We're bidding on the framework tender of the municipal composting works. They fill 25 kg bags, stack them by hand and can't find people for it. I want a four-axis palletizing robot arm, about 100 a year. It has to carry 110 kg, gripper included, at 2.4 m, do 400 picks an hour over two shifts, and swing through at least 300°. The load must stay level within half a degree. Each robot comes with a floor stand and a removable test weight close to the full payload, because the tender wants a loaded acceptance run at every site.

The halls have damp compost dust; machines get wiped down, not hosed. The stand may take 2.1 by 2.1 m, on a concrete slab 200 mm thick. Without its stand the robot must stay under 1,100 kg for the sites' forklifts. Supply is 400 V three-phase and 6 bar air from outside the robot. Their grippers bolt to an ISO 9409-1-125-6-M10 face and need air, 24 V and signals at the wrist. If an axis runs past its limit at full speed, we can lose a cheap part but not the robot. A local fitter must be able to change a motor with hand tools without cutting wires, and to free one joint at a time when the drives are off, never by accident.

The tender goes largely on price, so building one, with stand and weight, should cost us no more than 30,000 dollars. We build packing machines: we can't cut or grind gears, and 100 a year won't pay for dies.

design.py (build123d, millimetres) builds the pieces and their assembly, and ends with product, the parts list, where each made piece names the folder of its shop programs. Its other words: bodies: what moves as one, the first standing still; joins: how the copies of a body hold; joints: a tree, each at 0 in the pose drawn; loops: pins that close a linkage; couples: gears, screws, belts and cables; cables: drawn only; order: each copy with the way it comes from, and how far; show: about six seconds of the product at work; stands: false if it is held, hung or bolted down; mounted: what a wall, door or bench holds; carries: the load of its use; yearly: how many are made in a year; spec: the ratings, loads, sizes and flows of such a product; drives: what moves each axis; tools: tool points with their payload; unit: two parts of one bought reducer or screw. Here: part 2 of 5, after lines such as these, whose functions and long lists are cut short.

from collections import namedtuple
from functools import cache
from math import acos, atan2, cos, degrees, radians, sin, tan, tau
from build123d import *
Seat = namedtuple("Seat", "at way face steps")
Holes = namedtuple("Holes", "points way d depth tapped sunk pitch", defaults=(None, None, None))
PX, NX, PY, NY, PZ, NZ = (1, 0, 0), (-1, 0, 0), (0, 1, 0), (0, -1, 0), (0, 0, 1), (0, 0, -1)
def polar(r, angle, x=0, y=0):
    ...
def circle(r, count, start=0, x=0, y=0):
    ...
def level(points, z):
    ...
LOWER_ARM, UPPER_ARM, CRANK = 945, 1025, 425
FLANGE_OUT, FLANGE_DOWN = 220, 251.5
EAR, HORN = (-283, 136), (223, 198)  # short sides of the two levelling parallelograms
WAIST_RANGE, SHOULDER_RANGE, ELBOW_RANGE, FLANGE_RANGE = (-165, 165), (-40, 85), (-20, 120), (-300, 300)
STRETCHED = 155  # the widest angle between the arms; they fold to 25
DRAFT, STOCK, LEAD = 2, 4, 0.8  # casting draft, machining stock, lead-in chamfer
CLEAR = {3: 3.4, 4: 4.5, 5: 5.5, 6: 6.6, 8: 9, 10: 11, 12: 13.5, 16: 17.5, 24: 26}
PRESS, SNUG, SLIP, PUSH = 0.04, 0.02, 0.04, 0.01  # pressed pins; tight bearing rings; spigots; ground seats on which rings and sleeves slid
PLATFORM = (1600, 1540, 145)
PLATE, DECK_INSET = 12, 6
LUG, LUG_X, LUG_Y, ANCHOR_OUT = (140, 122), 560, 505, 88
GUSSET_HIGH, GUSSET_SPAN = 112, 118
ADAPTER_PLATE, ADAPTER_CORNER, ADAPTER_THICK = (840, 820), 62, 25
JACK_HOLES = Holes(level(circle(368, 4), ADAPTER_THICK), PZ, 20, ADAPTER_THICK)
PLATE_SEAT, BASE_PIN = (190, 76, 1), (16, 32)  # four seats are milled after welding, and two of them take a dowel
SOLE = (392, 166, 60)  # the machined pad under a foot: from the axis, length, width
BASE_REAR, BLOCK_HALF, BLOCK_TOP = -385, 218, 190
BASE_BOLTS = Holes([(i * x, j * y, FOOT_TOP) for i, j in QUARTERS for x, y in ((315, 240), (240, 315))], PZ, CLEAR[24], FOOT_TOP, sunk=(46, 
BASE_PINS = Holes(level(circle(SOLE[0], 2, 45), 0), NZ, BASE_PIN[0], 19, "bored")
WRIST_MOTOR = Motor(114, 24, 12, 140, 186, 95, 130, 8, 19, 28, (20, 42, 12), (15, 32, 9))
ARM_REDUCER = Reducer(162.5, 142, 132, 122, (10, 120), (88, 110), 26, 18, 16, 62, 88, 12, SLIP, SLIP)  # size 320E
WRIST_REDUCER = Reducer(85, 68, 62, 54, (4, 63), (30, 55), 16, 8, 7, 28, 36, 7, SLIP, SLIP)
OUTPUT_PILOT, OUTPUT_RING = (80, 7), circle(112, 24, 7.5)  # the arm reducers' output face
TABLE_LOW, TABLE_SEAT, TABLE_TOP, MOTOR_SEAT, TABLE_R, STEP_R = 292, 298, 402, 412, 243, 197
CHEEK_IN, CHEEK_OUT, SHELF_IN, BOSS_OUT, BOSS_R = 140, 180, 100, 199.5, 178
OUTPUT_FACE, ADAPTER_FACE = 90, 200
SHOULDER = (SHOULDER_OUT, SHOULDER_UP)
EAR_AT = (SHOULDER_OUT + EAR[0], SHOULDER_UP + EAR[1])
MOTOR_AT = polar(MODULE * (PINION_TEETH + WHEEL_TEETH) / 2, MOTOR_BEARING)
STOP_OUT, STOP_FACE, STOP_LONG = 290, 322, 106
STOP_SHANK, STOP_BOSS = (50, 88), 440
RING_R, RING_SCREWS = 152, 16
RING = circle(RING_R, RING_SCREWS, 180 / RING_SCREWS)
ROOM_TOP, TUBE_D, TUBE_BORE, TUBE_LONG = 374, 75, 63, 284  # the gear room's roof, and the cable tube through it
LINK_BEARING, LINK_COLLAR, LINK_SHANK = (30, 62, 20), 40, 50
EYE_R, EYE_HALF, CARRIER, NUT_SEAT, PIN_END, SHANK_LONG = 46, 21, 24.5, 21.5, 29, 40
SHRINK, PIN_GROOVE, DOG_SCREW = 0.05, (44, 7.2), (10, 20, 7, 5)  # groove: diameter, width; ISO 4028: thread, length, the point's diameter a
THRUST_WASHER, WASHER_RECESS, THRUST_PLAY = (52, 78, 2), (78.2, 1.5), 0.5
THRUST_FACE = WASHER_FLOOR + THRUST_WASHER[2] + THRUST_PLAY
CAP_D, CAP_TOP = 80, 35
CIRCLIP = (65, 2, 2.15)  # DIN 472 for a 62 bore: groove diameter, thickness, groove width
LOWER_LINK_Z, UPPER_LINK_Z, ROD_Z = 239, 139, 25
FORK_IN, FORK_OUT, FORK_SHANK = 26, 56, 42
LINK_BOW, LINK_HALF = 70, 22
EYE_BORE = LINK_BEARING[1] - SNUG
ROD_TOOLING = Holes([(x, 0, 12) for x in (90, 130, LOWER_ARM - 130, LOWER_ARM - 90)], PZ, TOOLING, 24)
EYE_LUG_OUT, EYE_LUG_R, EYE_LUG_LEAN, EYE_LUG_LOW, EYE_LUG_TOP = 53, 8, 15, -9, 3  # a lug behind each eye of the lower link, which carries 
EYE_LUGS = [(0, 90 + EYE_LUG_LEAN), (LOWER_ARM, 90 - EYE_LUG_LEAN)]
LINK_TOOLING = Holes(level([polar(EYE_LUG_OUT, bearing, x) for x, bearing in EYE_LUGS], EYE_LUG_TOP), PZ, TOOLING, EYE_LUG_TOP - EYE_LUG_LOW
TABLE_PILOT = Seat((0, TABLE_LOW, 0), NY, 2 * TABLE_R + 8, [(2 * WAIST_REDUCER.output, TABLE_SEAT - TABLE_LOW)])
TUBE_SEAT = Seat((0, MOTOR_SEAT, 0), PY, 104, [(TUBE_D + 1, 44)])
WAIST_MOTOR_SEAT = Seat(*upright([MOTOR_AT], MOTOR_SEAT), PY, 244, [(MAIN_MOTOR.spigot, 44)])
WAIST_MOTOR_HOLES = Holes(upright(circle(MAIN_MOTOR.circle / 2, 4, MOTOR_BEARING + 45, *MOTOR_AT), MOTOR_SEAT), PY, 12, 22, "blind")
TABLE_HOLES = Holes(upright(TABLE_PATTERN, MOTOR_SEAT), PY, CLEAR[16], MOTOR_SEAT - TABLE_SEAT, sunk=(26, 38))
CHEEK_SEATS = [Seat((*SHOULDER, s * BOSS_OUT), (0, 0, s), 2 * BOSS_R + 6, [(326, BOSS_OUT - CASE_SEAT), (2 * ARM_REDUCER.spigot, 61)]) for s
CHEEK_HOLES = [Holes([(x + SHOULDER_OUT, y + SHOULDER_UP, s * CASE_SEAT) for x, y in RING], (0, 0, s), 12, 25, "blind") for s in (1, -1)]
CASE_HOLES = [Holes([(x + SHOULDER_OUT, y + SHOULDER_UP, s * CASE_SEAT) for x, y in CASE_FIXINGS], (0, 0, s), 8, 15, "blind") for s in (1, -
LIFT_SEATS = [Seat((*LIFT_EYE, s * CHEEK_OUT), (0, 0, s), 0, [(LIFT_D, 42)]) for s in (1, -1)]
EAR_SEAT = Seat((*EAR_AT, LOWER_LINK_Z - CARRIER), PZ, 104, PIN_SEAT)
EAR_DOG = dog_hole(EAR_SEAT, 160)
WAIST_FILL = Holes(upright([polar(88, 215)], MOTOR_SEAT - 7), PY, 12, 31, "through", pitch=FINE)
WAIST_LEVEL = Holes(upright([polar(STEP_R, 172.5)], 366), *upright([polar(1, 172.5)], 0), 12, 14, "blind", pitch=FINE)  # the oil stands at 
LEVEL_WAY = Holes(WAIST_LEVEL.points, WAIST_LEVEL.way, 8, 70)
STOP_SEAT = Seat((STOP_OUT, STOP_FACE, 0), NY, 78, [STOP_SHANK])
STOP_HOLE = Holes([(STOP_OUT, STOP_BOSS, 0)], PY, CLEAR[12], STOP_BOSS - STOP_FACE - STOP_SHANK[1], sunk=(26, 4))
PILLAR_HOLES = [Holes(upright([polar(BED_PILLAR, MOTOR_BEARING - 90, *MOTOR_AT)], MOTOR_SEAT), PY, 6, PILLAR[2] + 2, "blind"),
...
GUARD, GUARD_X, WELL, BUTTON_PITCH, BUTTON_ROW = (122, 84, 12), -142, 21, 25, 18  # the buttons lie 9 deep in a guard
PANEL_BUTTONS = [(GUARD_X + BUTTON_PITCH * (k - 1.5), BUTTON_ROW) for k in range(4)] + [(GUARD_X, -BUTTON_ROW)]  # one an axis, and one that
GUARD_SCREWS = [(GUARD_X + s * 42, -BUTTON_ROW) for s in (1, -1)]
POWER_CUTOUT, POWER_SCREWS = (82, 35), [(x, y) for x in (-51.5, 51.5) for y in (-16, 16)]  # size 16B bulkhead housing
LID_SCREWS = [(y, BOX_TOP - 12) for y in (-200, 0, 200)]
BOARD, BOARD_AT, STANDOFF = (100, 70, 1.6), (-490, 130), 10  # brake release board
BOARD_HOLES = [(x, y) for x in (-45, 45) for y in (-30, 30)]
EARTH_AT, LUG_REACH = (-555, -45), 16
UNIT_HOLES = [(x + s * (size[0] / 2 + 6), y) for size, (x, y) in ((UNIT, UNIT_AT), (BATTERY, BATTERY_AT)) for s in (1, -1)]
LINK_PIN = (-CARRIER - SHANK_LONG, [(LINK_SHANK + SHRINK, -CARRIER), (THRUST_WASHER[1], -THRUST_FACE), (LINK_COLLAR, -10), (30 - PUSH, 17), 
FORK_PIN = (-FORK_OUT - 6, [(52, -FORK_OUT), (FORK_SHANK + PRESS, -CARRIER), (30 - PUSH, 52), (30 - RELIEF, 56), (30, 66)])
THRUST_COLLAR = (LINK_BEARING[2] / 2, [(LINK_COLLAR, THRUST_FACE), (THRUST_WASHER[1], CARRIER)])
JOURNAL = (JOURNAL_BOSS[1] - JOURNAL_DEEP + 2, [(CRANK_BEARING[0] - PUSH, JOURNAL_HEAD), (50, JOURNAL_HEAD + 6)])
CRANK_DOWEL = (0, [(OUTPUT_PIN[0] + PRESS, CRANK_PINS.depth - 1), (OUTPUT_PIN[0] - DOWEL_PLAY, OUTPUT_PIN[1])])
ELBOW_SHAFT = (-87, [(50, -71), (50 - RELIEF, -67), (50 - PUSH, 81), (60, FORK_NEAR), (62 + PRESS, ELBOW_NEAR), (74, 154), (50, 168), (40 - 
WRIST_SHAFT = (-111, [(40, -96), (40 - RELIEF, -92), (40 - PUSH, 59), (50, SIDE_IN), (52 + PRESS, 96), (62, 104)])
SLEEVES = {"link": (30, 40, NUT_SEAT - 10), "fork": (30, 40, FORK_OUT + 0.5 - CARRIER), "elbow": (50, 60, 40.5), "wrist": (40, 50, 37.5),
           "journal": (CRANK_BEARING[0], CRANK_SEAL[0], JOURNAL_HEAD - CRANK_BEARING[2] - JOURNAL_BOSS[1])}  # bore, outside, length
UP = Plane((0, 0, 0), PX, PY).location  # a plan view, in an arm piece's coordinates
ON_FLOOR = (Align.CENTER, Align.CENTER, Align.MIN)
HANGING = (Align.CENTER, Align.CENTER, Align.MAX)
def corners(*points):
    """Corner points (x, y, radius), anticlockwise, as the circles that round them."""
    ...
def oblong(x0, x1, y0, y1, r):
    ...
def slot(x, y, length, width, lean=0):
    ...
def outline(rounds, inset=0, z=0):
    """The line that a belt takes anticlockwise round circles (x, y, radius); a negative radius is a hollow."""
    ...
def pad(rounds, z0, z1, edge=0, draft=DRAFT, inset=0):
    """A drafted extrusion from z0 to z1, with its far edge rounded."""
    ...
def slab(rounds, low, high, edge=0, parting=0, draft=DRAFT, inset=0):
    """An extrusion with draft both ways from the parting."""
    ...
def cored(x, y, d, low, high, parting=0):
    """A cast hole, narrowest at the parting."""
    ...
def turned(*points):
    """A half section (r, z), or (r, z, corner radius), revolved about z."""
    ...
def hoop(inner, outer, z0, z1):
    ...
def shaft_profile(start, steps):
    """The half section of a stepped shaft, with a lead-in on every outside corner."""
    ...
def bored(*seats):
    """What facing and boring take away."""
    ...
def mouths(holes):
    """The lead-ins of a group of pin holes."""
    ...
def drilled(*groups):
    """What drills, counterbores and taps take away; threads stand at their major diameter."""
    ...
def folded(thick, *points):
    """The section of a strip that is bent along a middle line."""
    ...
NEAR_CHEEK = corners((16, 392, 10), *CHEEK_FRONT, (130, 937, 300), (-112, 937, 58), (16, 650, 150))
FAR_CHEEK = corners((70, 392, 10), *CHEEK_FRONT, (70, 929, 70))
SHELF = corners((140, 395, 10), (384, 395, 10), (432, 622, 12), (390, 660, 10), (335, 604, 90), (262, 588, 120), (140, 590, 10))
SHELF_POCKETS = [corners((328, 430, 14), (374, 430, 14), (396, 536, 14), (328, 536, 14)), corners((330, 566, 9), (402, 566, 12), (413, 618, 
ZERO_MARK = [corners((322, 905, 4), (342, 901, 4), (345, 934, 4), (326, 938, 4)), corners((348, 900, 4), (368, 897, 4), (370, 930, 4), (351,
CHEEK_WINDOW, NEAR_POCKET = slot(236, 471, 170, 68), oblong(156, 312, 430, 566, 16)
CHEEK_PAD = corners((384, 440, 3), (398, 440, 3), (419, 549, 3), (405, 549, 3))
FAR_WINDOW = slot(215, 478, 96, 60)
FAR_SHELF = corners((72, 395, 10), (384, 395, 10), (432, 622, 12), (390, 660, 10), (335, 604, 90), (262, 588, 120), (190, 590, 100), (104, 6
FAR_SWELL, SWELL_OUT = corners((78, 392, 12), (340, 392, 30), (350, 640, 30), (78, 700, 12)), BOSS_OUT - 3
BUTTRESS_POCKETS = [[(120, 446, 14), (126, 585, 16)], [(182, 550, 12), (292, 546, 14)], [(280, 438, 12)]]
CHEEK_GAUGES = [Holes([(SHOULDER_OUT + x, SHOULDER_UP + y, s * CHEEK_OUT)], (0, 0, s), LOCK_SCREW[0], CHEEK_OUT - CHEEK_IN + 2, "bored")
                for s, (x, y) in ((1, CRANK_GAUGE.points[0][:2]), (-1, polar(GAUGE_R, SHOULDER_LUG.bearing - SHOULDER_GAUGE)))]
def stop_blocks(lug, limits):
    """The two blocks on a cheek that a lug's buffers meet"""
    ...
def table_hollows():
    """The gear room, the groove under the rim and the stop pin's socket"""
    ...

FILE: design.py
@cache
def turntable_casting():
    with BuildPart() as table:
        add(UP * turned((0, TABLE_LOW - STOCK), (TABLE_R, TABLE_LOW - STOCK), (TABLE_R, 338, 10), (STEP_R, 352, 8), (STEP_R, TABLE_TOP - 5, 8), (110, TABLE_TOP), (0, TABLE_TOP)))
        add(slab(oblong(10, 394, 380, 410, 13), -186, 186, 4))
        add(slab(oblong(205, 392, 390, 426, 14), -150, 150))
        add(slab(corners((170, STOP_FACE + 2, 14), (352, STOP_FACE + 2, 30), (384, 394, 12), (170, 394, 14)), -62, 62, 8))  # nose
        fillet(table.edges(Select.NEW), 6)
        add(slab(corners((326, STOP_FACE + 8, 6), (362, STOP_FACE + 8, 26), (391, 394, 6), (326, 394, 6)), -22, 22, 3))  # the rib down its front
        add(UP * Pos(STOP_OUT, 0) * turned((0, STOP_FACE - STOCK), (34, STOP_FACE - STOCK), (40, 335), (0, 335)))
        with BuildSketch(Plane(UP).offset(346)):  # bed of the waist motor
            add(Face(outline([(MOTOR_AT[0], 40, 119), (*MOTOR_AT, 119)])))
        extrude(amount=MOTOR_SEAT - 7 - 346)
        with BuildSketch(Plane(UP).offset(390)):
            Circle(50)
            with Locations(MOTOR_AT):
                Circle(118)
        extrude(amount=MOTOR_SEAT + STOCK - 390)
        for s, cheek, shelf in ((1, NEAR_CHEEK, SHELF), (-1, FAR_CHEEK, FAR_SHELF)):
            add(pad(cheek, s * CHEEK_IN, s * CHEEK_OUT, 7))
            add(slab(shelf, s * (CHEEK_IN + 14), s * SHELF_IN, 4, s * (CHEEK_IN - 1), inset=0.5))
            add(pad([(*SHOULDER, BOSS_R + 1)], s * (CHEEK_OUT - 12), s * (BOSS_OUT + STOCK)))
            fillet(table.edges(Select.NEW), 3)
            add([pad(half, s * CHEEK_IN, s * 166, 2) for half in ZERO_MARK] + [pad(CHEEK_PAD, s * CHEEK_IN, s * 172, 2)])
            add(stop_blocks(CRANK_LUG, ELBOW_RANGE) if s > 0 else stop_blocks(SHOULDER_LUG, SHOULDER_RANGE))
            add([pad(pocket, s * (SHELF_IN - 8), s * 156, 6) for pocket in SHELF_POCKETS], mode=Mode.SUBTRACT)
            if s > 0:
                add(pad(NEAR_POCKET, SHELF_IN - 2, 156, 6), mode=Mode.SUBTRACT)
                add(pad(CHEEK_WINDOW, SHELF_IN - 2, CHEEK_OUT + 2, inset=-3), mode=Mode.SUBTRACT)
            else:
                add(pad(FAR_SWELL, 10 - CHEEK_OUT, -SWELL_OUT, 6))
                add([pad(FAR_WINDOW, 2 - SHELF_IN, -BOSS_OUT, inset=-3)] + [pad(pocket, 2 - SHELF_IN, -156, 6) for pocket in BUTTRESS_POCKETS], mode=Mode.SUBTRACT)
            add(pad([(*SHOULDER, ARM_REDUCER.spigot - STOCK)], s * (CHEEK_IN - 1), s * (BOSS_OUT + 6)), mode=Mode.SUBTRACT)
        add(Pos(*EAR_AT) * turned((0, 170), (54, 170), (54, 178), (47, 186, 12), (45, EAR_SEAT.at[2] + STOCK), (0, EAR_SEAT.at[2] + STOCK)))
        add(pad([(*EAR_AT, 31)], CHEEK_IN - 2, EAR_SEAT.at[2] - SHANK_LONG - 10, 6), mode=Mode.SUBTRACT)
        add(table_hollows(), mode=Mode.SUBTRACT)
        add(UP * Pos(*MOTOR_AT) * turned((0, 317), (24, 317), (36, 329), (38, 345), (51, 358), (53, 420), (0, 420)), mode=Mode.SUBTRACT)
        add(slab(oblong(176, 244, 374, 450, 14), -45, 45, 10), mode=Mode.SUBTRACT)  # the nose is hollow behind the stop pin's socket
        add(UP * Pos(STOP_OUT, 0) * turned((0, 420), (44, 420), (42, STOP_BOSS, 5), (0, STOP_BOSS)))
    return table.part


def make_turntable():
    with BuildPart() as table:
        add(turntable_casting())
        for seat in bored(TABLE_PILOT, TUBE_SEAT, WAIST_MOTOR_SEAT, EAR_SEAT, STOP_SEAT, *CHEEK_SEATS, *LIFT_SEATS):
            add(seat, mode=Mode.SUBTRACT)
        add(drilled(TABLE_HOLES, WAIST_MOTOR_HOLES, WAIST_FILL, STOP_HOLE, *PILLAR_HOLES, *CHEEK_TOOLING, *TABLE_TOOLING, *CHEEK_HOLES, *CASE_HOLES, TABLE_GAUGE, *CHEEK_GAUGES, LOCK_PARK, EAR_DOG, WAIST_LEVEL), mode=Mode.SUBTRACT)
        add(drilled(LEVEL_WAY), mode=Mode.SUBTRACT)
    return table.part


@cache
def adapter_skin():
    with BuildPart() as adapter:
        add(turned((0, -STOCK), (BOSS_R + 0.5, -STOCK), (BOSS_R - 0.5, ADAPTER_FLANGE + 3), (DOME_R + 1, ADAPTER_FLANGE + 3, 3), (DOME_R - 2, DOME_TOP, 8), (0, DOME_TOP)))
        add(pad(oblong(-PAD_HALF, PAD_HALF, -PAD_HALF, PAD_HALF, 24), DOME_TOP - 5, PAD_TOP + STOCK, inset=-1))
        fillet(adapter.edges(Select.NEW), 4)
    return adapter.part


def adapter_room():
    """Oil room round the input gears"""
    return turned((0, -STOCK), (128, -STOCK), (126, DOME_TOP - 16, 3), (76, DOME_TOP - 16, 8), (74, PAD_TOP - 20, 8), (53, PAD_TOP - 20), (52, PAD_TOP + 25), (0, PAD_TOP + 25))


def make_motor_adapter():
    with BuildPart() as adapter:
        add(adapter_skin())
        add(adapter_room(), mode=Mode.SUBTRACT)
        add(hoop(*RING_FACE, ADAPTER_FLANGE, ADAPTER_FLANGE + 10), mode=Mode.SUBTRACT)
        add(bored(ADAPTER_PILOT, ADAPTER_SEAT), mode=Mode.SUBTRACT)
        add(drilled(ADAPTER_HOLES, MOTOR_HOLES, OIL_HOLES, ADAPTER_LEVEL), mode=Mode.SUBTRACT)
        add(drilled(ADAPTER_OIL_WAY), mode=Mode.SUBTRACT)
    return adapter.part


ARM_SIDE = [(ARM_BACK + 40, 70, 40), (96, 70, 40), (-3864, 280, 4000), (0, LOWER_ARM, 82), (ARM_BACK - 2500, 390, -2500)]
ARM_WINDOW = corners((-4, 446, 24), (76, 446, 24), (74, 560, 300), (58, 664, 24), (-10, 664, 22))
ARM_ROOM = corners((ARM_BACK + 24, 160, 24), (100, 160, 24), (124, 290, 250), (124, 400, 1500), (97, 730, 28), (ARM_BACK + ARM_WALL, 780, 28), (ARM_BACK + ARM_WALL, 300, 250))
RIB_PLAN, RIB_GAP = [(-22, 24, 34), (92, 138, 34), (-16, 200, 34)], [(-14, 46, 18), (72, 140, 24), (68, 190, 24), (-4, 190, 24)]
FORK_GAP = corners((622, 4, 14), (720, FORK_FAR - 12, 80), (850, FORK_FAR, 200), (1150, FORK_FAR, 5), (1150, FORK_NEAR, 5), (790, FORK_NEAR, 120), (695, 78, 110))


def stop_lug(lug, parting, root, end):
    """The wedge that carries two buffers"""
    plan = [polar(-s * lug.high, 90 + s * lug.spread, *polar(STOP_R + along, s * lug.spread)) for s in (-1, 1) for along in (3 - STOP_PAD[0] / 2, STOP_PAD[0] / 2 + 3)[::-s]]
    wedge = slab(corners(*[(*p, 5) for p in plan]), *sorted((root, end)), parting=parting, inset=(abs(parting) - STOP_Z + lug.high * tan(radians(DRAFT / 2))) * tan(radians(DRAFT)))
    return Rot(0, 0, lug.bearing) * wedge


def link_relief():
    radius, first, last = LINK_RELIEF
    ends = [polar(100, a + turn, *polar(radius + 20, a)) for a, turn in ((first, -90), (last, 90))]
    return Pos(0, LOWER_ARM) * pad([(0, 0, -radius), (*ends[0], 20), (*polar(150, (first + last) / 2), 20), (*ends[1], 20)], ELBOW_NEAR + 6, 106, 16)


def journal_boss():
    """It rises from the middle of the foot, and is cast solid so that the foot is fed through it"""
    radius, face = JOURNAL_BOSS
    return turned((0, FOOT_PLATE - 2), (radius + 22, FOOT_PLATE - 2), (radius + 3, FOOT_PLATE + 3, 12), (radius, face + STOCK), (0, face + STOCK))


@cache
def lower_arm_skin():
    with BuildPart() as arm:
        add(slab(ARM_SIDE, ARM_FAR, PRONG_OUT + 5, draft=CROWN))
        with BuildSketch(Plane.YZ):  # the near side flares out to the fork
            add(Face(outline(corners((-50, ARM_NEAR, 5), (590, ARM_NEAR, 700), (850, PRONG_OUT, 250), (1100, PRONG_OUT, 5), (1100, 200, 5), (-50, 200, 5)))))
        extrude(amount=200, both=True, mode=Mode.SUBTRACT)
        sides = [f for f in arm.faces() if abs(f.normal_at().Z) > 0.9]
        fillet([e for e in arm.edges() if sum(e in f.edges() for f in sides) == 1], 14)
        add(pad([(0, 0, FOOT_R)], -42, -OUTPUT_FACE - STOCK))
        add(pad(oblong(-70, 80, -40, 110, 20), FOOT_PLATE - 5, RIB_TOP))  # the core leaves the ribs of this
        add(pad([(0, 0, FOOT_R - 4), (0, 235, 40)], -45, -82, 6))
        add(stop_lug(SHOULDER_LUG, ARM_FAR + 1, ARM_FAR + 10, -LUG_END))
        fillet(arm.edges(Select.NEW), 5)
        add(pad([(0, LOWER_ARM, 64)], 110, ELBOW_NEAR + STOCK))
        fillet(arm.edges(Select.NEW), 4)
        add(pad([(0, LOWER_ARM, 62)], -60, ELBOW_FAR - STOCK))
        fillet(arm.edges(Select.NEW), 4)
        add(link_relief(), mode=Mode.SUBTRACT)
        add(journal_boss())
        for (y, z), (long, wide) in ((FOLD_AT, FOLD_BUFFER), (BUFFER_AT, (BUFFER[0], BUFFER[0] + 8))):  # the buffers' seats
            add(slab(oblong(BUFFER_SEAT - 5, -20, y - long / 2 - 3, y + long / 2 + 3, 6), z - wide / 2 + 1, z + wide / 2 - 1))
        add(pad(oblong(-69, -45, 728, 752, 6), 40, 104, 3))  # pad on the near prong's back
        add([cored(0, LOWER_ARM, 44, -120, 170), pad([(0, 0, OUTPUT_PILOT[0] / 2 - STOCK)], -OUTPUT_FACE - STOCK - 1, OUTPUT_PILOT[1] - OUTPUT_FACE - 3, 2)], mode=Mode.SUBTRACT)
    return arm.part


def foot_room():
    """Room for the crank, which leaves the ribs standing, and the groove in which the screws lie."""
    with BuildPart() as ribs:
        add(pad(RIB_PLAN, FOOT_PLATE - 0.3, FOOT_PLATE - 10, inset=-2 * RIB_ROOT))
        add(pad(RIB_PLAN, FOOT_PLATE - 5, RIB_TOP + 30))
        fillet(ribs.edges(Select.NEW), RIB_ROOT)
        add(turned((0, 4), (JOURNAL_BOSS[0] - 2, 4), (JOURNAL_BOSS[0] + 4, -15, RIB_ROOT), (FOOT_R + 6, RIB_TOP, 20), (FOOT_R + 6, 100), (0, 100)), mode=Mode.SUBTRACT)
    with BuildPart() as room:
        add(turned((0, FOOT_PLATE), (FOOT_R + 5, FOOT_PLATE, FOOT_BLEND), (FOOT_R + 5, 100), (0, 100)))
        add(ribs.part, mode=Mode.SUBTRACT)
        with BuildSketch(Plane.XZ.rotated((0, 0, 150))):
            add(Face(outline(oblong(100, 131, FOOT_FACE, FOOT_PLATE + 9, 4))))
        revolve(axis=Axis.Z, revolution_arc=240)
    return room.part


def prong_bead():
    """It rims the elbow's hub on the inside of the far prong, and is open where the hub comes in."""
    with BuildPart() as bead:
        with BuildSketch(Plane.XZ.rotated((0, 0, 226))):
            add(Face(outline(oblong(72, 88, FORK_FAR - 8, FORK_FAR + 8, 5))))
        revolve(axis=Axis.Z, revolution_arc=108)
    return Pos(0, LOWER_ARM) * bead.part


@cache
def lower_arm_room():
    """The core: foot, hollow, window and fork gap."""
    with BuildPart() as room:
        with BuildSketch(Plane.YZ.offset(110)):
            add(Face(outline(FORK_GAP)))
        extrude(amount=300, dir=(1, -0.25, 0), both=True)
        add(slab(oblong(-125, 160, 560, 1070, 20), -150, 150), mode=Mode.INTERSECT)
        add(prong_bead(), mode=Mode.SUBTRACT)
        add(slab(ARM_ROOM, ARM_FAR + ARM_WALL, ARM_NEAR - ARM_WALL, 12, draft=CROWN))
        with BuildSketch(Plane.YZ):  # the far wall thickens toward the foot
            Polygon((0, -100), (370, -100), (370, -78), (210, FOOT_PLATE + 2), (0, FOOT_PLATE + 2), align=None)
        extrude(amount=200, both=True, mode=Mode.SUBTRACT)
        add(pad(slot(*LOWER_CLAMP[:2], 74, 34), -80, LOWER_CLAMP[2], 2), mode=Mode.SUBTRACT)
        add(foot_room())
        add(slab(RIB_GAP, FOOT_PLATE, ARM_NEAR - ARM_WALL - 2, 10))
        add(pad(ARM_WINDOW, 55, 125))
        add(Pos(0, LOWER_ARM) * Rot(0, 0, STRETCHED + STOP_ROOM - 90) * slab(oblong(-320, -120, -23, 10, 8), ROD_Z - BEAM_HALF - 3, ROD_Z + BEAM_HALF + 3, 3))  # room for the tail
        add(slab(oblong(-70, -34, BUFFER_AT[0] - 44, BUFFER_AT[0] + 44, 12), ARM_FAR, 30, 6), mode=Mode.SUBTRACT)  # backing of the round buffer
        add(journal_boss(), mode=Mode.SUBTRACT)
    return room.part


def make_lower_arm():
    with BuildPart() as arm:
        add(lower_arm_skin())
        add(lower_arm_room(), mode=Mode.SUBTRACT)
        for (y, z), (long, wide) in ((FOLD_AT, FOLD_BUFFER), (BUFFER_AT, BUFFER)):
            with Locations((BUFFER_SEAT, y, z)):
                Box(10, long + 10, wide + 10, align=(Align.MAX, Align.CENTER, Align.CENTER), mode=Mode.SUBTRACT)
        for seat in bored(FOOT_PILOT, JOURNAL_SEAT, *ELBOW_SEATS):
            add(seat, mode=Mode.SUBTRACT)
        add(drilled(FOOT_SCREWS, FOOT_BOLTS, LOWER_CLAMP_HOLES, LOWER_TOOLING, BUFFER_HOLE, FOLD_HOLES, JOURNAL_THREAD, LUG_GAUGE, *lug_holes(SHOULDER_LUG)), mode=Mode.SUBTRACT)
    return arm.part


def rod_gap(side):
    """The core between the prongs that hold the push rod, which leaves toward +y or -y."""
    rounds = [(-CRANK - 20, 0, 75), (-CRANK + 150, side * 62, 30), (-CRANK - 20, side * 70, 60)]
    return rounds if side > 0 else rounds[::-1]


CRANK_PARTING = 62
CRANK_SIDE = [(-CRANK, 0, 48), (-44, -78, 53), (-315, 173, -150)]  # its back stays clear of the lower arm while the fork squeezes the buffer
ROOT_SIDE = [(-215, 0, 11), (-205, -84, 14), (-44, -78, 54), (-82, 22, 40), (-161, ROOT_BLEND, -ROOT_BLEND)]


def crank_root():
    """It ties the web and the stop lug to the disc"""
    with BuildPart() as root:
        add(pad(ROOT_SIDE, ROOT_TOP, 0, inset=-2 * LUG_FILLET))
        add(stop_lug(CRANK_LUG, CRANK_PARTING, CRANK_IN, LUG_END + 3))
        fillet(root.edges(Select.NEW), LUG_FILLET)
        add(slab(ROOT_SIDE, 10, LUG_END + 10, parting=CRANK_PARTING), mode=Mode.INTERSECT)
    return root.part


@cache
def crank_skin():
    with BuildPart() as crank:
        add(slab(CRANK_SIDE, ROD_Z - BEAM_HALF, ROD_Z + BEAM_HALF, 7, CRANK_PARTING))
        add(crank_root())
        with BuildSketch(Plane.XZ):  # the web thins toward the disc
            Polygon((-310, -30), (40, -30), (40, CRANK_IN + 2), (-20, CRANK_IN + 2), (-60, 42), (-130, 42), (-200, 32), align=None)
        extrude(amount=200, both=True, mode=Mode.SUBTRACT)
        add(turned((0, CRANK_IN), (CRANK_R - 3, CRANK_IN), (CRANK_R, CRANK_PARTING), (CRANK_R - 1, OUTPUT_FACE + STOCK), (0, OUTPUT_FACE + STOCK)))
        add(slab([(-CRANK, 0, 32)], ROD_Z - FORK_OUT - 3, ROD_Z + FORK_OUT + 3, parting=CRANK_PARTING))
        add(pad([(0, 0, CRANK_HUB[0] + 1)], CRANK_IN + 4, CRANK_HUB[1] - 3))
        add([cored(0, 0, 58, 20, 100, CRANK_PARTING), pad(slot(-286, -34, 70, 34, -10), ROD_Z - BEAM_HALF - 1, ROD_Z, 10, 3)], mode=Mode.SUBTRACT)
    return crank.part


def make_crank():
    with BuildPart() as crank:
        add(crank_skin())
        add(pad(rod_gap(1), ROD_Z + FORK_IN, ROD_Z - FORK_IN, 4), mode=Mode.SUBTRACT)
        for seat in bored(CRANK_SEAT, CRANK_SEAL_SEAT, LUG_FACE, *FORK_SEATS, *mouths(CRANK_PINS)):
            add(seat, mode=Mode.SUBTRACT)
        add(drilled(CRANK_HOLES, CRANK_PINS, CRANK_GAUGE, CRANK_TOOLING, *lug_holes(CRANK_LUG)), mode=Mode.SUBTRACT)
    return crank.part

def box_section(x, bottom, top, half, under, over):
    """The upper arm's section: flat sides, a round back, and draft from the middle."""
    over, rise = min(over, 0.5 * (top - bottom)), half * tan(radians(3))
    rounds = [(bottom + rise + under, half - under, under), (top - rise - over, half - over, over)]
    edges = []
    for s in (1, -1):
        (low, near, r0), (high, far, r1) = rounds
        arcs = [[Vector(x, y, ROD_Z + s * z) for y, z in (polar(r, a, cy, cz) for a in angles)] for cy, cz, r, angles in ((low, near, r0, (176, 133, 90)), (high, far, r1, (90, 50, 10)))]
        edges += [Edge.make_line((x, bottom, ROD_Z), arcs[0][0]), Edge.make_three_point_arc(*arcs[0]), Edge.make_line(arcs[0][2], arcs[1][0]), Edge.make_three_point_arc(*arcs[1]), Edge.make_line(arcs[1][2], (x, top, ROD_Z))]
    return Wire(edges)


BEAM_SIDE = [(-CRANK, 0, 49), (-320, -140, -120), (-140, -140, -120), (0, 0, 58), (240, 37, 9), (0, 2, 52)]


def tail_toe():
    """It runs on from the far prong, clear of the pin's head, and meets the round buffer"""
    with BuildPart() as toe:
        add(pad([(0, 0, 43), (TOE_FACE - 20, 18 - TOE_LONG, 14)], ROD_Z - FORK_IN, ROD_Z - BEAM_HALF + 1, 3))
        add(pad(corners((TOE_FACE, -6, 6), (8, -42, 8), (20, -TOE_LONG, 10), (TOE_FACE, -TOE_LONG, 6)), ROD_Z - FORK_IN, BUFFER_AT[1] - BUFFER[0] / 2, 2))
    return Pos(-CRANK, 0) * Rot(0, 0, 90 - TOE_SQUARE) * toe.part


@cache
def upper_arm_skin():
    with BuildPart() as arm:
        add(Solid.make_loft([box_section(*row, BOX_HALF, 12, 36) for row in BOX_ROWS]))
        add(slab(BEAM_SIDE, ROD_Z - BEAM_HALF, ROD_Z + BEAM_HALF, 5, ROD_Z))
        add(slab([(0, 0, 62)], ROD_Z - HUB_HALF - STOCK, ROD_Z + HUB_HALF + STOCK, parting=ROD_Z))
        add(slab([(UPPER_ARM, 0, TIP_R)], -WRIST_HUB - STOCK, WRIST_HUB + STOCK, parting=ROD_Z))
        add(slab([(-CRANK, 0, 32)], ROD_Z - FORK_OUT - 3, ROD_Z + FORK_OUT + 3, parting=ROD_Z))
        add(tail_toe())
        add(slab(corners((756, 108, 2), (869, 85, 2), (869, 94, 2), (756, 117, 2)), ROD_Z - 14, ROD_Z + 14, 1, ROD_Z))  # flat strip on the back
        add([cored(x, 0, d, -80, 100, ROD_Z) for x, d in ((0, 68), (UPPER_ARM, 50))], mode=Mode.SUBTRACT)
        for s in (1, -1):  # pockets in the tail
            add([pad(slot(x, y, long, 30), ROD_Z + s * (BEAM_HALF + 1), ROD_Z + s * web, 6, 3) for x, y, long, web in ((-290, 20, 76, 8), (-192, 12, 76, 8), (-112, 12, 64, 33))], mode=Mode.SUBTRACT)
    return arm.part


@cache
def upper_arm_room():
    """The core: hollow, six windows, a hand hole before the hub and the cable way behind it."""
    with BuildPart() as room:
        add(Solid.make_loft([box_section(*row, BOX_HALF - BOX_WALL, 6, 27) for row in ROOM_ROWS]))
        add([slab(slot(x, y, long, WINDOW_HIGH, lean), ROD_Z - 70, ROD_Z + 70, parting=ROD_Z, inset=-1.5) for x, y, long, lean in WINDOWS])
        add(slab(oblong(105, 205, -70, 90, 14), ROD_Z - 28, ROD_Z + 28, 8, ROD_Z))  # hand hole
        add(slab(oblong(-138, -72, -70, 104, 14), ROD_Z - 23, ROD_Z + 23, 8, ROD_Z))  # cable way
    return room.part


def make_upper_arm():
    with BuildPart() as arm:
        add(upper_arm_skin())
        add(upper_arm_room(), mode=Mode.SUBTRACT)
        add(slab(rod_gap(-1), ROD_Z - FORK_IN, ROD_Z + FORK_IN, 4, ROD_Z), mode=Mode.SUBTRACT)
        for seat in bored(*HUB_SEATS, *TIP_SEATS, *FORK_SEATS):
            add(seat, mode=Mode.SUBTRACT)
        add(drilled(UPPER_CLAMP_HOLES), mode=Mode.SUBTRACT)
    return arm.part


def both_ends(length, low, high):
    """A link's outline from the circles of its first half: those below and those above its line."""
    return low + [(length - x, y, r) for x, y, r in low[::-1] + high] + high[::-1]


def link_casting(length, side, flute, half, web):
    with BuildPart() as link:
        add(slab(side, -half, half, 5))
        add([pad(flute, s * (half + 1), s * web, 3, 10) for s in (1, -1)], mode=Mode.SUBTRACT)
        add([slab([(x, 0, EYE_R)], -EYE_HALF - 3, EYE_HALF + 3) for x in (0, length)])
        fillet(link.edges(Select.NEW), 2)
        add([cored(x, 0, 54, -30, 30) for x in (0, length)], mode=Mode.SUBTRACT)
    return link.part


def upper_link_casting():
    side = both_ends(UPPER_ARM, [(0, 0, 44), (140, -LINK_HALF - 200, -200)], [(140, LINK_HALF + 200, -200)])
    flute = both_ends(UPPER_ARM, [(64, -13, 7), (125, -163, -150)], [(64, 13, 7), (125, 163, -150)])
    return link_casting(UPPER_ARM, side, flute, 18, 9)


def lower_link_casting():
    radius = 250
    bend = (235, LINK_BOW - radius)
    side = both_ends(LOWER_ARM, [(0, 0, 44), (*bend, LINK_HALF - radius)], [(5, 145, -100), (*bend, radius + LINK_HALF)])
    flute = both_ends(LOWER_ARM, [(68, 23, 16), (*bend, 12 - radius)], [(*bend, radius + 12)])
    with BuildPart() as link:
        add(link_casting(LOWER_ARM, side, flute, 16, 10))
        add([slab([(*polar(out, bearing, x), EYE_LUG_R) for out in (EYE_R - 4, EYE_LUG_OUT)], EYE_LUG_LOW, EYE_LUG_TOP, 2.5) for x, bearing in EYE_LUGS])
        fillet(link.edges(Select.NEW), 2)
    return link.part


def push_rod_casting():
    side = both_ends(LOWER_ARM, [(0, 0, 44), (85, -127, -100)], [(85, 127, -100)])
    return link_casting(LOWER_ARM, side, slot(LOWER_ARM / 2, 0, LOWER_ARM - 140, 28), 18, 12)


def eye_seats(length, side):
    return [Seat((x, 0, side * EYE_HALF), (0, 0, side), 2 * EYE_R + 4, [WASHER_RECESS, (EYE_BORE, EYE_HALF + 1)]) for x in (0, length)]


def machined_link(casting, length, *holes):
    with BuildPart() as link:
        add(casting)
        if holes:
            add(drilled(*holes), mode=Mode.SUBTRACT)
        for s in (1, -1):
            add(bored(*eye_seats(length, s)), mode=Mode.SUBTRACT)
            with Locations(*[(x, 0, s * (LINK_BEARING[2] + CIRCLIP[2]) / 2) for x in (0, length)]):
                Cylinder(CIRCLIP[0] / 2, CIRCLIP[2], mode=Mode.SUBTRACT)
    return link.part


def make_upper_link():
    return machined_link(upper_link_casting(), UPPER_ARM)


def make_lower_link():
    return machined_link(lower_link_casting(), LOWER_ARM, LINK_TOOLING)


def make_push_rod():
    return machined_link(push_rod_casting(), LOWER_ARM, ROD_TOOLING)


BELL_SIDE = [(-96, -24, -40), (0, 0, 54), (99, 3, -40), (228, 90, -60), (*HORN, 42), (140, 297, -80), (-222, 251, -80), (*EAR, 42), (-262, 33, -60)]
BELL_WINDOW = corners((-6, 28, 30), (180, 190, 13), (-232, 128, 9))


@cache
def bell_crank_casting():
    neck = [(LINK_RELIEF[0] - 0.5, BELL_IN - 3), (LINK_RELIEF[0], BELL_IN + 3, 3), (BELL_HUB_R, BELL_IN + 8)]  # the upper link comes by it
    hub = turned((0, BELL_IN - 3), *neck, (BELL_HUB_R + 2, BELL_Z), (BELL_HUB_R, 250, 6), (BELL_HUB_R - 3, 255, 6), (BELL_HUB_R - 4, BELL_OUT + 3), (0, BELL_OUT + 3))
    with BuildPart() as crank:
        add([pad(BELL_SIDE, BELL_Z, BELL_Z + BELL_HALF, 7), pad(BELL_SIDE, BELL_Z, BELL_BACK, 14)])
        add(hub)
        fillet(crank.edges(Select.NEW), 5)
        add(slab(BELL_WINDOW, BELL_BACK - 5, BELL_Z + 20, parting=BELL_Z, draft=-5), mode=Mode.SUBTRACT)
        add(pad(BELL_WINDOW, BELL_Z + BELL_HALF + 6, BELL_Z + 7, 3, 25, -18), mode=Mode.SUBTRACT)
        add(pad(BELL_WINDOW, BELL_BACK - 6, BELL_Z, draft=25, inset=-12), mode=Mode.SUBTRACT)
        add([hub, pad([(*polar(BELL_HUB_R - 1, 10), 8)], BELL_Z, 250, 3)])
        add(slab([(*EAR, 45)], 164, BELL_PINS[0].at[2] + 3, 2, BELL_Z))
        fillet(crank.edges(Select.NEW), 3)
        add(slab([(*HORN, 45)], BELL_PINS[1].at[2] - 3, HORN_TOP, 2, BELL_Z))
        fillet(crank.edges(Select.NEW), 4)
        add(pad([(*HORN, 25)], HORN_TOP + 1, HORN_TOP - 7, 5, 30), mode=Mode.SUBTRACT)
        add([pad([(*polar(out - 16, LUG_WAY, *boss), 13), (*polar(out, LUG_WAY, *boss), 9)], BELL_Z, BELL_Z - LUG_THICK, 2) for boss, out in BELL_LUGS])
        add(cored(0, 0, 50, 140, 290, BELL_Z), mode=Mode.SUBTRACT)
    return crank.part


def make_bell_crank():
    with BuildPart() as crank:
        add(bell_crank_casting())
        for seat in bored(*BELL_SEATS, *BELL_PINS):
            add(seat, mode=Mode.SUBTRACT)
        add(drilled(BELL_TOOLING, *BELL_DOGS), mode=Mode.SUBTRACT)
    return crank.part


WRIST_KEEL = [(0, 0, 51), (120, -108, 30), (280, -128, 10)]
NEAR_SIDE = WRIST_KEEL + [(322, -40, -76), (652, 60, -400), (*HORN, 43), (88, 66, -48)]
FAR_SIDE = WRIST_KEEL + [(300, -30, -76), (170, -25, 42), (88, 66, -48)]
SIDE_POCKET = corners((30, -58, 12), (122, -122, 20), (246, -118, 14), (226, -50, 80), (236, 140, 24), (186, 140, 22), (140, -8, 50), (68, 0, 14))
FAR_POCKET = corners((30, -58, 12), (122, -122, 20), (235, -118, 14), (185, -6, 22), (68, -2, 14))


@cache
def wrist_casting():
    with BuildPart() as wrist:
        for s, side, pocket in ((1, NEAR_SIDE, SIDE_POCKET), (-1, FAR_SIDE, FAR_POCKET)):
            add(pad(side, s * SIDE_IN, s * SIDE_OUT, 6))
            add(pad(pocket, s * (SIDE_OUT + 1), s * (SIDE_OUT - 8), 5, 20), mode=Mode.SUBTRACT)
            add(pad([(0, 0, 53)], s * SIDE_IN, s * (WRIST_BOSS + 3)))
        add(pad([(*HORN, 45)], SIDE_IN, HORN_SEAT.at[2] + 3))
        add(pad(oblong(240, LUG_FRONT + 3, 90, 172, 5), SIDE_IN, SIDE_OUT - 2, 2))  # lug for the socket bracket
        add(pad(oblong(POST_OUT - POST_PAD[0] / 2, POST_OUT + POST_PAD[0] / 2, *POST_PAD[1:], 24), 12 - SIDE_OUT, -POST_FACE - 3))  # pad for the hose post
        add(slab(oblong(112, 284, -139, -121, 7), -92, 92))
        add(slab(oblong(WALL_BACK, 134, -134, -10, 9), -92, 92))  # cross wall
        add([pad([(x, y, 9)], SIDE_OUT - 10, CLIP_FACE, 1, 5) for x, y, _ in SIDE_CLIP_HOLES.points])
        add(pad([(53, -36, 9)], SIDE_OUT - 10, SIDE_OUT - 4, 2, 20))
        add(UP * Pos(FLANGE_OUT, 0) * turned((0, WRIST_UNDER - STOCK), (WRIST_R, WRIST_UNDER - STOCK), (WRIST_R, -124, 4), (0, -124)))
        with BuildSketch(UP * Pos(FLANGE_OUT, 0, WRIST_FLOOR + 3)):  # the motor's pad
            RectangleRounded(WRIST_MOTOR.side + 4, WRIST_MOTOR.side + 4, 18)
        extrude(amount=-12)
        with Locations(UP * Pos(FLANGE_OUT, 0, WRIST_FLOOR + 5)):
            Cylinder(43, 60, align=HANGING, mode=Mode.SUBTRACT)
        with Locations(*[UP * Pos(x, -z, WRIST_UNDER + 6) for x, _, z in FLOOR_TOOLING.points]):  # room for the tooling screws' heads
            Cylinder(7, 12, align=HANGING, mode=Mode.SUBTRACT)
    return wrist.part


def make_wrist_housing():
    with BuildPart() as wrist:
        add(wrist_casting())
        with Locations(UP * Pos(FLANGE_OUT, 0, WRIST_FLOOR)):
            Box(WRIST_MOTOR.side + 8, WRIST_MOTOR.side + 8, 6, align=ON_FLOOR, mode=Mode.SUBTRACT)
        with Locations((LUG_FRONT + 5, 130, 90)):
            Box(10, 100, 40, mode=Mode.SUBTRACT)
        with Locations((POST_OUT, sum(POST_PAD[1:]) / 2, -POST_FACE)):
            Box(POST_PAD[0] + 8, POST_PAD[2] - POST_PAD[1] + 8, 6, align=HANGING, mode=Mode.SUBTRACT)
        for seat in bored(*WRIST_SEATS, HORN_SEAT, WRIST_MOTOR_SEAT, WRIST_REDUCER_SEAT):
            add(seat, mode=Mode.SUBTRACT)
        add(drilled(WRIST_MOTOR_HOLES, WRIST_CASE_HOLES, POST_HOLES, BRACKET_HOLES, WRIST_FILL, HORN_DOG, WRIST_MARK, *WALL_CLIP_HOLES, SIDE_CLIP_HOLES, FLOOR_TOOLING, *SIDE_TOOLING), mode=Mode.SUBTRACT)
        add(drilled(WRIST_OIL_WAY), mode=Mode.SUBTRACT)
    return wrist.part


# ======== Turned pieces

PIN_HOLE = Holes([(0, 0, PIN_END)], PZ, 8, 17, "blind")
GROOVE_SIDES = [(s * PIN_GROOVE[1] - SHANK_LONG) / 2 - CARRIER for s in (-1, 1)]
# The stop pin is the piece that gives. It is of mild steel, and yields under its socket at 4.3 kN m: 12 to 15 kN m on the waist, twice the drive's peak,
# and about 18 once it has work-hardened. With the brake it takes the waist's 4.2 kJ in 12 degrees, bent by 35, and is then replaced
STOP_PIN = [(0, -STOP_LONG), (18, -STOP_LONG), (20, 2 - STOP_LONG), (24, -30), (24, -4), *shaft_profile(-LEAD, [(STOP_SHANK[0] - SLIP, STOP_SHANK[1])])[2:]]
STOP_THREAD = Holes([(0, 0, STOP_SHANK[1])], PZ, 12, 22, "blind")
PULLER_HOLE = Holes([(0, 0, FORK_PIN[1][-1][1])], PZ, 16, 16, "blind")
JOURNAL_HOLE = Holes([(0, 0, JOURNAL[1][-1][1])], PZ, CLEAR[12], JOURNAL[1][-1][1] - JOURNAL[0], sunk=(20, 13))
CAP_ROOM, CAP_SINK = 47, 18  # countersink for ISO 10642 M8
TUBE_FLANGE, TUBE_SEAT_LONG, TUBE_MOUTH = (96, 6), 38, 2
KEYWAY = (10, 19.3)  # DIN 6885
# Taken off each waist gear. Pilot, spigot, journals and a set-up together close the centres by 0.13 at most, which leaves 0.1 of the mesh's 0.2
BACKLASH = 0.1
EDGE, WEIGHT_EDGE = 1, 4  # chamfers


def make_link_pin():
    with BuildPart() as pin:
        add(turned(*shaft_profile(*LINK_PIN)))
        add(hoop(PIN_GROOVE[0] / 2, LINK_SHANK, *GROOVE_SIDES), mode=Mode.SUBTRACT)
        add(drilled(PIN_HOLE), mode=Mode.SUBTRACT)
    return pin.part


def make_fork_pin():
    with BuildPart() as pin:
        add(turned(*shaft_profile(*FORK_PIN)))
        add(drilled(PULLER_HOLE), mode=Mode.SUBTRACT)
    return pin.part


def make_elbow_shaft():
    return turned(*shaft_profile(*ELBOW_SHAFT))


def make_wrist_shaft():
    return turned(*shaft_profile(*WRIST_SHAFT))


def sleeve(bore, outside, length):
    """Ground inside and out: a push fit on its shaft and in the line-bored fork."""
    with BuildPart() as part:
        Cylinder((outside - PUSH) / 2, length, align=ON_FLOOR)
        Hole(bore / 2)
        chamfer(part.edges().filter_by(GeomType.CIRCLE), LEAD)
    return part.part


def make_link_sleeve():
    return sleeve(*SLEEVES["link"])


def make_fork_sleeve():
    return sleeve(*SLEEVES["fork"])


def make_elbow_sleeve():
    return sleeve(*SLEEVES["elbow"])


def make_wrist_sleeve():
    return sleeve(*SLEEVES["wrist"])


def make_journal_sleeve():
    return sleeve(*SLEEVES["journal"])


def make_thrust_collar():
    with BuildPart() as collar:
        add(turned(*shaft_profile(*THRUST_COLLAR)))
        Hole(LINK_BEARING[0] / 2)
        chamfer(collar.edges().filter_by(GeomType.CIRCLE).group_by(SortBy.RADIUS)[0], LEAD)
    return collar.part


def make_crank_journal():
    with BuildPart() as journal:
        add(turned(*shaft_profile(*JOURNAL)))
        add(drilled(JOURNAL_HOLE), mode=Mode.SUBTRACT)
    return journal.part


def make_crank_dowel():
    with BuildPart() as dowel:
        add(turned(*shaft_profile(*CRANK_DOWEL)))
    return dowel.part


def make_pivot_cap():
    with BuildPart() as cap:
        with Locations((0, 0, THRUST_FACE)):
            Cylinder(CAP_D / 2, CAP_TOP - THRUST_FACE, align=ON_FLOOR)
        chamfer(cap.edges().filter_by(GeomType.CIRCLE), EDGE)
        with Locations((0, 0, PIN_END)):  # room for the lock nut
            Cylinder(CAP_ROOM / 2, PIN_END - THRUST_FACE, align=HANGING, mode=Mode.SUBTRACT)
        with Locations((0, 0, CAP_TOP)):
            CounterSinkHole(CLEAR[8] / 2, CAP_SINK / 2, counter_sink_angle=90)
    return cap.part


def make_stop_pin():
    with BuildPart() as pin:
        add(turned(*STOP_PIN))
        add(drilled(STOP_THREAD), mode=Mode.SUBTRACT)
    return pin.part


CABLE_TUBE = (-TUBE_LONG, [(TUBE_D, -TUBE_SEAT_LONG), (TUBE_D + 1 + PRESS, 0), TUBE_FLANGE])


def make_cable_tube():
    with BuildPart() as tube:
        add(turned(*shaft_profile(*CABLE_TUBE)))
        Hole(TUBE_BORE / 2)
        chamfer([e for e in tube.edges().filter_by(GeomType.CIRCLE) if abs(e.radius - TUBE_BORE / 2) < 0.01], TUBE_MOUTH)
    return tube.part


TOOL_TOP_SEAT = Seat((0, 0, TOOL_HIGH), PZ, 0, [(2 * WRIST_REDUCER.spigot + 3, TOOL_HIGH - TOOL_SEAT - 3), (2 * WRIST_REDUCER.output, TOOL_HIGH - TOOL_SEAT)])
OIL_WAYS = [Holes([(0, -47, TOOL_SEAT)], PZ, 5, 12), Holes(TOOL_PLUG.points, NY, 8, 36)]


def make_tool_flange():
    with BuildPart() as flange:
        Cylinder(TOOL_R, TOOL_HIGH, align=ON_FLOOR)
        chamfer(flange.edges().filter_by(GeomType.CIRCLE), EDGE)
        add(bored(TOOL_TOP_SEAT, TOOL_FACE_SEAT), mode=Mode.SUBTRACT)
        for holes in (TOOL_HOLES, TOOL_DOWEL, HUB_SCREWS, TOOL_PLUG, TOOL_MARK, *OIL_WAYS):
            add(drilled(holes), mode=Mode.SUBTRACT)
    return flange.part


WEIGHT_FLANGE = (-WEIGHT_PLATE[1], [(WEIGHT_PLATE[0], 0), (TOOL_RECESS[0] - SLIP, 5)])
WEIGHT_SCREWS = Holes(level(circle(TOOL_CIRCLE / 2, 6), -WEIGHT_PLATE[1]), NZ, CLEAR[10], WEIGHT_PLATE[1])
WEIGHT_DOWEL = Holes(TOOL_DOWEL.points, PZ, 10.1, WEIGHT_PLATE[1] + 3, "reamed")
WEIGHT_FLAT, WEIGHT_SEAT = 101, 64  # the seat of the neck: from the bar's axis, and its length
NECK_HIGH = WEIGHT_DOWN - WEIGHT_FLAT - WEIGHT_PLATE[1]
NECK_HOLES = Holes([(s * 21, 0, -NECK_HIGH) for s in (1, -1)], NZ, 16, 28, "blind")
WEIGHT_BOLTS = Holes([(x, -WEIGHT_D / 2, 0) for x, _, _ in NECK_HOLES.points], NY, CLEAR[16], WEIGHT_D / 2 + WEIGHT_FLAT, sunk=(26, 104))


def make_weight_flange():
    with BuildPart() as flange:
        add(turned(*shaft_profile(*WEIGHT_FLANGE)))
        add(drilled(WEIGHT_SCREWS, WEIGHT_DOWEL), mode=Mode.SUBTRACT)
    return flange.part


def make_weight_neck():
    with BuildPart() as neck:
        Box(*NECK, NECK_HIGH, align=HANGING)
        add(drilled(NECK_HOLES), mode=Mode.SUBTRACT)
    return neck.part


def make_test_weight():
    with BuildPart() as weight:
        Cylinder(WEIGHT_D / 2, WEIGHT_LONG)
        chamfer(weight.edges().filter_by(GeomType.CIRCLE), WEIGHT_EDGE)
        with Locations((0, WEIGHT_FLAT + 10, 0)):
            Box(WEIGHT_D, 20, WEIGHT_SEAT, mode=Mode.SUBTRACT)
        add(drilled(WEIGHT_HOLES, WEIGHT_BOLTS), mode=Mode.SUBTRACT)
    return weight.part


def make_post_head():
    with BuildPart() as head:
        add(turned(*shaft_profile(*POST_HEAD)))
        Hole(HEAD_BORE / 2)
    return head.part


# ======== Sheet and plate pieces

WALL_HIGH = PLATFORM[2] - PLATE
BOLT_PLAN = [p[:2] for p in BASE_BOLTS.points]
PLATE_HOLES = Holes(level(BOLT_PLAN, ADAPTER_THICK), PZ, 24, ADAPTER_THICK, "through")
PLATE_PINS = Holes([(x, y, ADAPTER_THICK) for x, y, _ in BASE_PINS.points], PZ, BASE_PIN[0] - PRESS, 18, "bored")


def make_deck():
    with BuildPart() as deck:
        with BuildSketch():
            Rectangle(PLATFORM[0] - 2 * DECK_INSET, PLATFORM[1] - 2 * DECK_INSET)
            with Locations(*BOLT_PLAN):  # room for the bolts' tips
                Circle(16, mode=Mode.SUBTRACT)
        extrude(amount=PLATE)
    return deck.part


def make_side_wall():
    with BuildPart() as wall:
        Box(PLATFORM[0], WALL_HIGH, PLATE, align=ON_FLOOR)
    return wall.part


def make_cross_wall():
    with BuildPart() as wall:
        Box(PLATFORM[1] - 2 * PLATE, WALL_HIGH, PLATE, align=ON_FLOOR)
    return wall.part


def make_floor_lug():
    with BuildPart() as lug:
        with BuildSketch():
            Rectangle(LUG[1], LUG[0], align=(Align.MIN, Align.CENTER))
            with Locations((ANCHOR_OUT, 0)):
                Circle(9, mode=Mode.SUBTRACT)
        extrude(amount=PLATE)
    return lug.part


def make_gusset():
    with BuildPart() as gusset:
        with BuildSketch():
            Polygon((0, 0), (LUG[1] - 4, 0), (LUG[1] - 4, 8), (18, GUSSET_HIGH), (0, GUSSET_HIGH), align=None)
        extrude(amount=PLATE)
    return gusset.part


def make_adapter_plate():
    with BuildPart() as plate:
        with BuildSketch() as plan:
            Rectangle(*ADAPTER_PLATE)
            chamfer(plan.vertices(), ADAPTER_CORNER)
        extrude(amount=ADAPTER_THICK)
        with BuildSketch(Plane.XY.offset(ADAPTER_THICK)):
            with PolarLocations(SOLE[0], 4, 45):
                RectangleRounded(PLATE_SEAT[1], PLATE_SEAT[0], 10)
        extrude(amount=-PLATE_SEAT[2], mode=Mode.SUBTRACT)
        add(drilled(PLATE_HOLES, PLATE_PINS, JACK_HOLES), mode=Mode.SUBTRACT)
    return plate.part


def make_washer_segment():
    with BuildPart() as segment:
        with BuildSketch():
            SlotArc(Edge.make_circle(RING_R, start_angle=45 - SEGMENT_SWEEP / 2, end_angle=45 + SEGMENT_SWEEP / 2), SEGMENT_WIDE)
            with Locations(*RING[:4]):
                Circle(CLEAR[12] / 2, mode=Mode.SUBTRACT)
        extrude(amount=SEGMENT)
    return segment.part


def both_sides(*half):
    return [*half, *[(x, -y) for x, y in half[::-1]]]


BOX_PLAN = both_sides((BASE_REAR - SHEET / 2, FRONT_HALF), (BASE_REAR - SHEET / 2, BLOCK_HALF - 3), (BOX_KINK, BOX_SIDE - SHEET / 2), (BOX_REAR + SHEET / 2, BOX_SIDE - SHEET / 2))
FLOOR_PLAN = both_sides((BASE_REAR - 0.5, BLOCK_HALF + 1), (BOX_KINK, BOX_SIDE + 3), (BOX_REAR - 3, BOX_SIDE + 3))
LID_HALF, LID_BACK = BOX_SIDE + 1.5 * SHEET, BOX_REAR - SHEET / 2  # to the middle of its flanges
LID_SIDE, LID_REAR = (BOX_REAR + 3, BOX_KINK), BOX_SIDE - 3  # where its flanges begin and end
LID_PLAN = both_sides((BASE_REAR - 0.5, BLOCK_HALF), (BOX_KINK, BOX_SIDE), (BOX_REAR + SHEET, BOX_SIDE))
REAR = Plane((BOX_REAR, 0, 0), NY, NX)  # the box's rear face, seen from behind
CLINCH = 5.4  # hole for a self-clinching nut M4
WALL_HOLES = Holes([(BOX_REAR, y, z) for y, z in LID_SCREWS + [(y, PANEL_Z + z) for y, z in PANEL_SCREWS]], NX, CLINCH, SHEET)

FLOOR_HOLES = Holes(level(UNIT_HOLES, SHEET), PZ, CLINCH, SHEET)
CLINCH_HOLES = [Holes([(BOARD_AT[0] + x, BOARD_AT[1] + y, SHEET) for x, y in BOARD_HOLES], PZ, 4.2, SHEET), Holes([(*EARTH_AT, SHEET)], PZ, 6, SHEET)]
PANEL_HOLES = Holes(level(POWER_SCREWS + GUARD_SCREWS, BRACKET_THICK), PZ, 4, BRACKET_THICK, "through")
GUARD_HOLES = Holes(level(GUARD_SCREWS, GUARD[2]), PZ, CLEAR[4], GUARD[2])
FRONT_PATH = [(BASE_REAR - SHEET / 2, BOX_LOW), (BASE_REAR - SHEET / 2, WALL_TOP - SHEET / 2), (BASE_REAR - FRONT_FLANGE, WALL_TOP - SHEET / 2)]
FRONT_HOLES = [Holes([(BASE_REAR - SHEET, -ENTRY_SIDE - x, PANEL_Z + y) for x, y in ENTRY_SCREWS], NX, CLINCH, SHEET), Holes(level(FRONT_SCREWS, WALL_TOP), PZ, CLINCH, SHEET)]
LID_SPACER = (4.3, 9, BOX_TOP - WALL_TOP)


def make_box_wall():
    with BuildPart() as wall:
        extrude(Pos(0, 0, BOX_LOW) * folded(SHEET, *BOX_PLAN), WALL_TOP - BOX_LOW, dir=PZ)
        with BuildSketch(REAR):
            with Locations((0, PANEL_Z)):
                RectangleRounded(*PANEL_OPENING, 6)
        extrude(amount=-SHEET, mode=Mode.SUBTRACT)
        add(drilled(WALL_HOLES), mode=Mode.SUBTRACT)
        with BuildSketch(Plane.YZ.offset(BASE_REAR)):
            with Locations(*[p[1:] for p in BOX_HOLES.points]):
                Circle(CLEAR[8] / 2)
        extrude(amount=-SHEET, mode=Mode.SUBTRACT)
    return wall.part


def make_box_front():
    """It closes the box toward the base's tunnel"""
    with BuildPart() as front:
        extrude(Plane.XZ * folded(SHEET, *FRONT_PATH), FRONT_HALF, dir=PY, both=True)
        with BuildSketch(Plane.YZ.offset(BASE_REAR)):
            with Locations((-ENTRY_SIDE, PANEL_Z)):
                RectangleRounded(*ENTRY_CUTOUT, 3)
        extrude(amount=-SHEET, mode=Mode.SUBTRACT)
        add(drilled(*FRONT_HOLES), mode=Mode.SUBTRACT)
    return front.part


def make_lid_gasket():
    """Drawn unsqueezed"""
    with BuildPart() as gasket:
        with BuildSketch():
            Polygon(*both_sides((BASE_REAR, BLOCK_HALF - 1), (BOX_KINK, BOX_SIDE + 0.5), (BOX_REAR + 0.5, BOX_SIDE + 0.5)), align=None)
            Polygon(*both_sides((BASE_REAR - FRONT_FLANGE, BLOCK_HALF - 8), (BOX_KINK, BOX_SIDE - 12), (BOX_REAR + 12, BOX_SIDE - 12)), align=None, mode=Mode.SUBTRACT)
            with Locations(*FRONT_SCREWS):
                Circle(LID_SPACER[1] / 2 - 0.15, mode=Mode.SUBTRACT)
        extrude(amount=GASKET)
    return gasket.part


def make_plate_gasket():
    """Spacers let the connector plate squeeze it by a third; drawn unsqueezed"""
    with BuildPart() as gasket:
        with BuildSketch():
            RectangleRounded(*PANEL, 5)
            RectangleRounded(*PANEL_OPENING, 6, mode=Mode.SUBTRACT)
            with Locations(*PANEL_SCREWS):
                Circle(LID_SPACER[1] / 2 - 0.15, mode=Mode.SUBTRACT)
        extrude(amount=GASKET)
    return gasket.part


def make_button_guard():
    with BuildPart() as guard:
        with BuildSketch():
            with Locations((GUARD_X, 0)):
                RectangleRounded(*GUARD[:2], 8)
            with Locations((GUARD_X, BUTTON_ROW)):
                SlotCenterToCenter(3 * BUTTON_PITCH, WELL, mode=Mode.SUBTRACT)
            with Locations(PANEL_BUTTONS[-1]):
                SlotCenterToCenter(BUTTON_PITCH, WELL, mode=Mode.SUBTRACT)
        extrude(amount=GUARD[2])
        add(drilled(GUARD_HOLES), mode=Mode.SUBTRACT)
    return guard.part


def make_box_floor():
    with BuildPart() as floor:
        with BuildSketch():
            Polygon(*FLOOR_PLAN, align=None)
        extrude(amount=SHEET)
        add(drilled(FLOOR_HOLES, *CLINCH_HOLES), mode=Mode.SUBTRACT)
    return floor.part
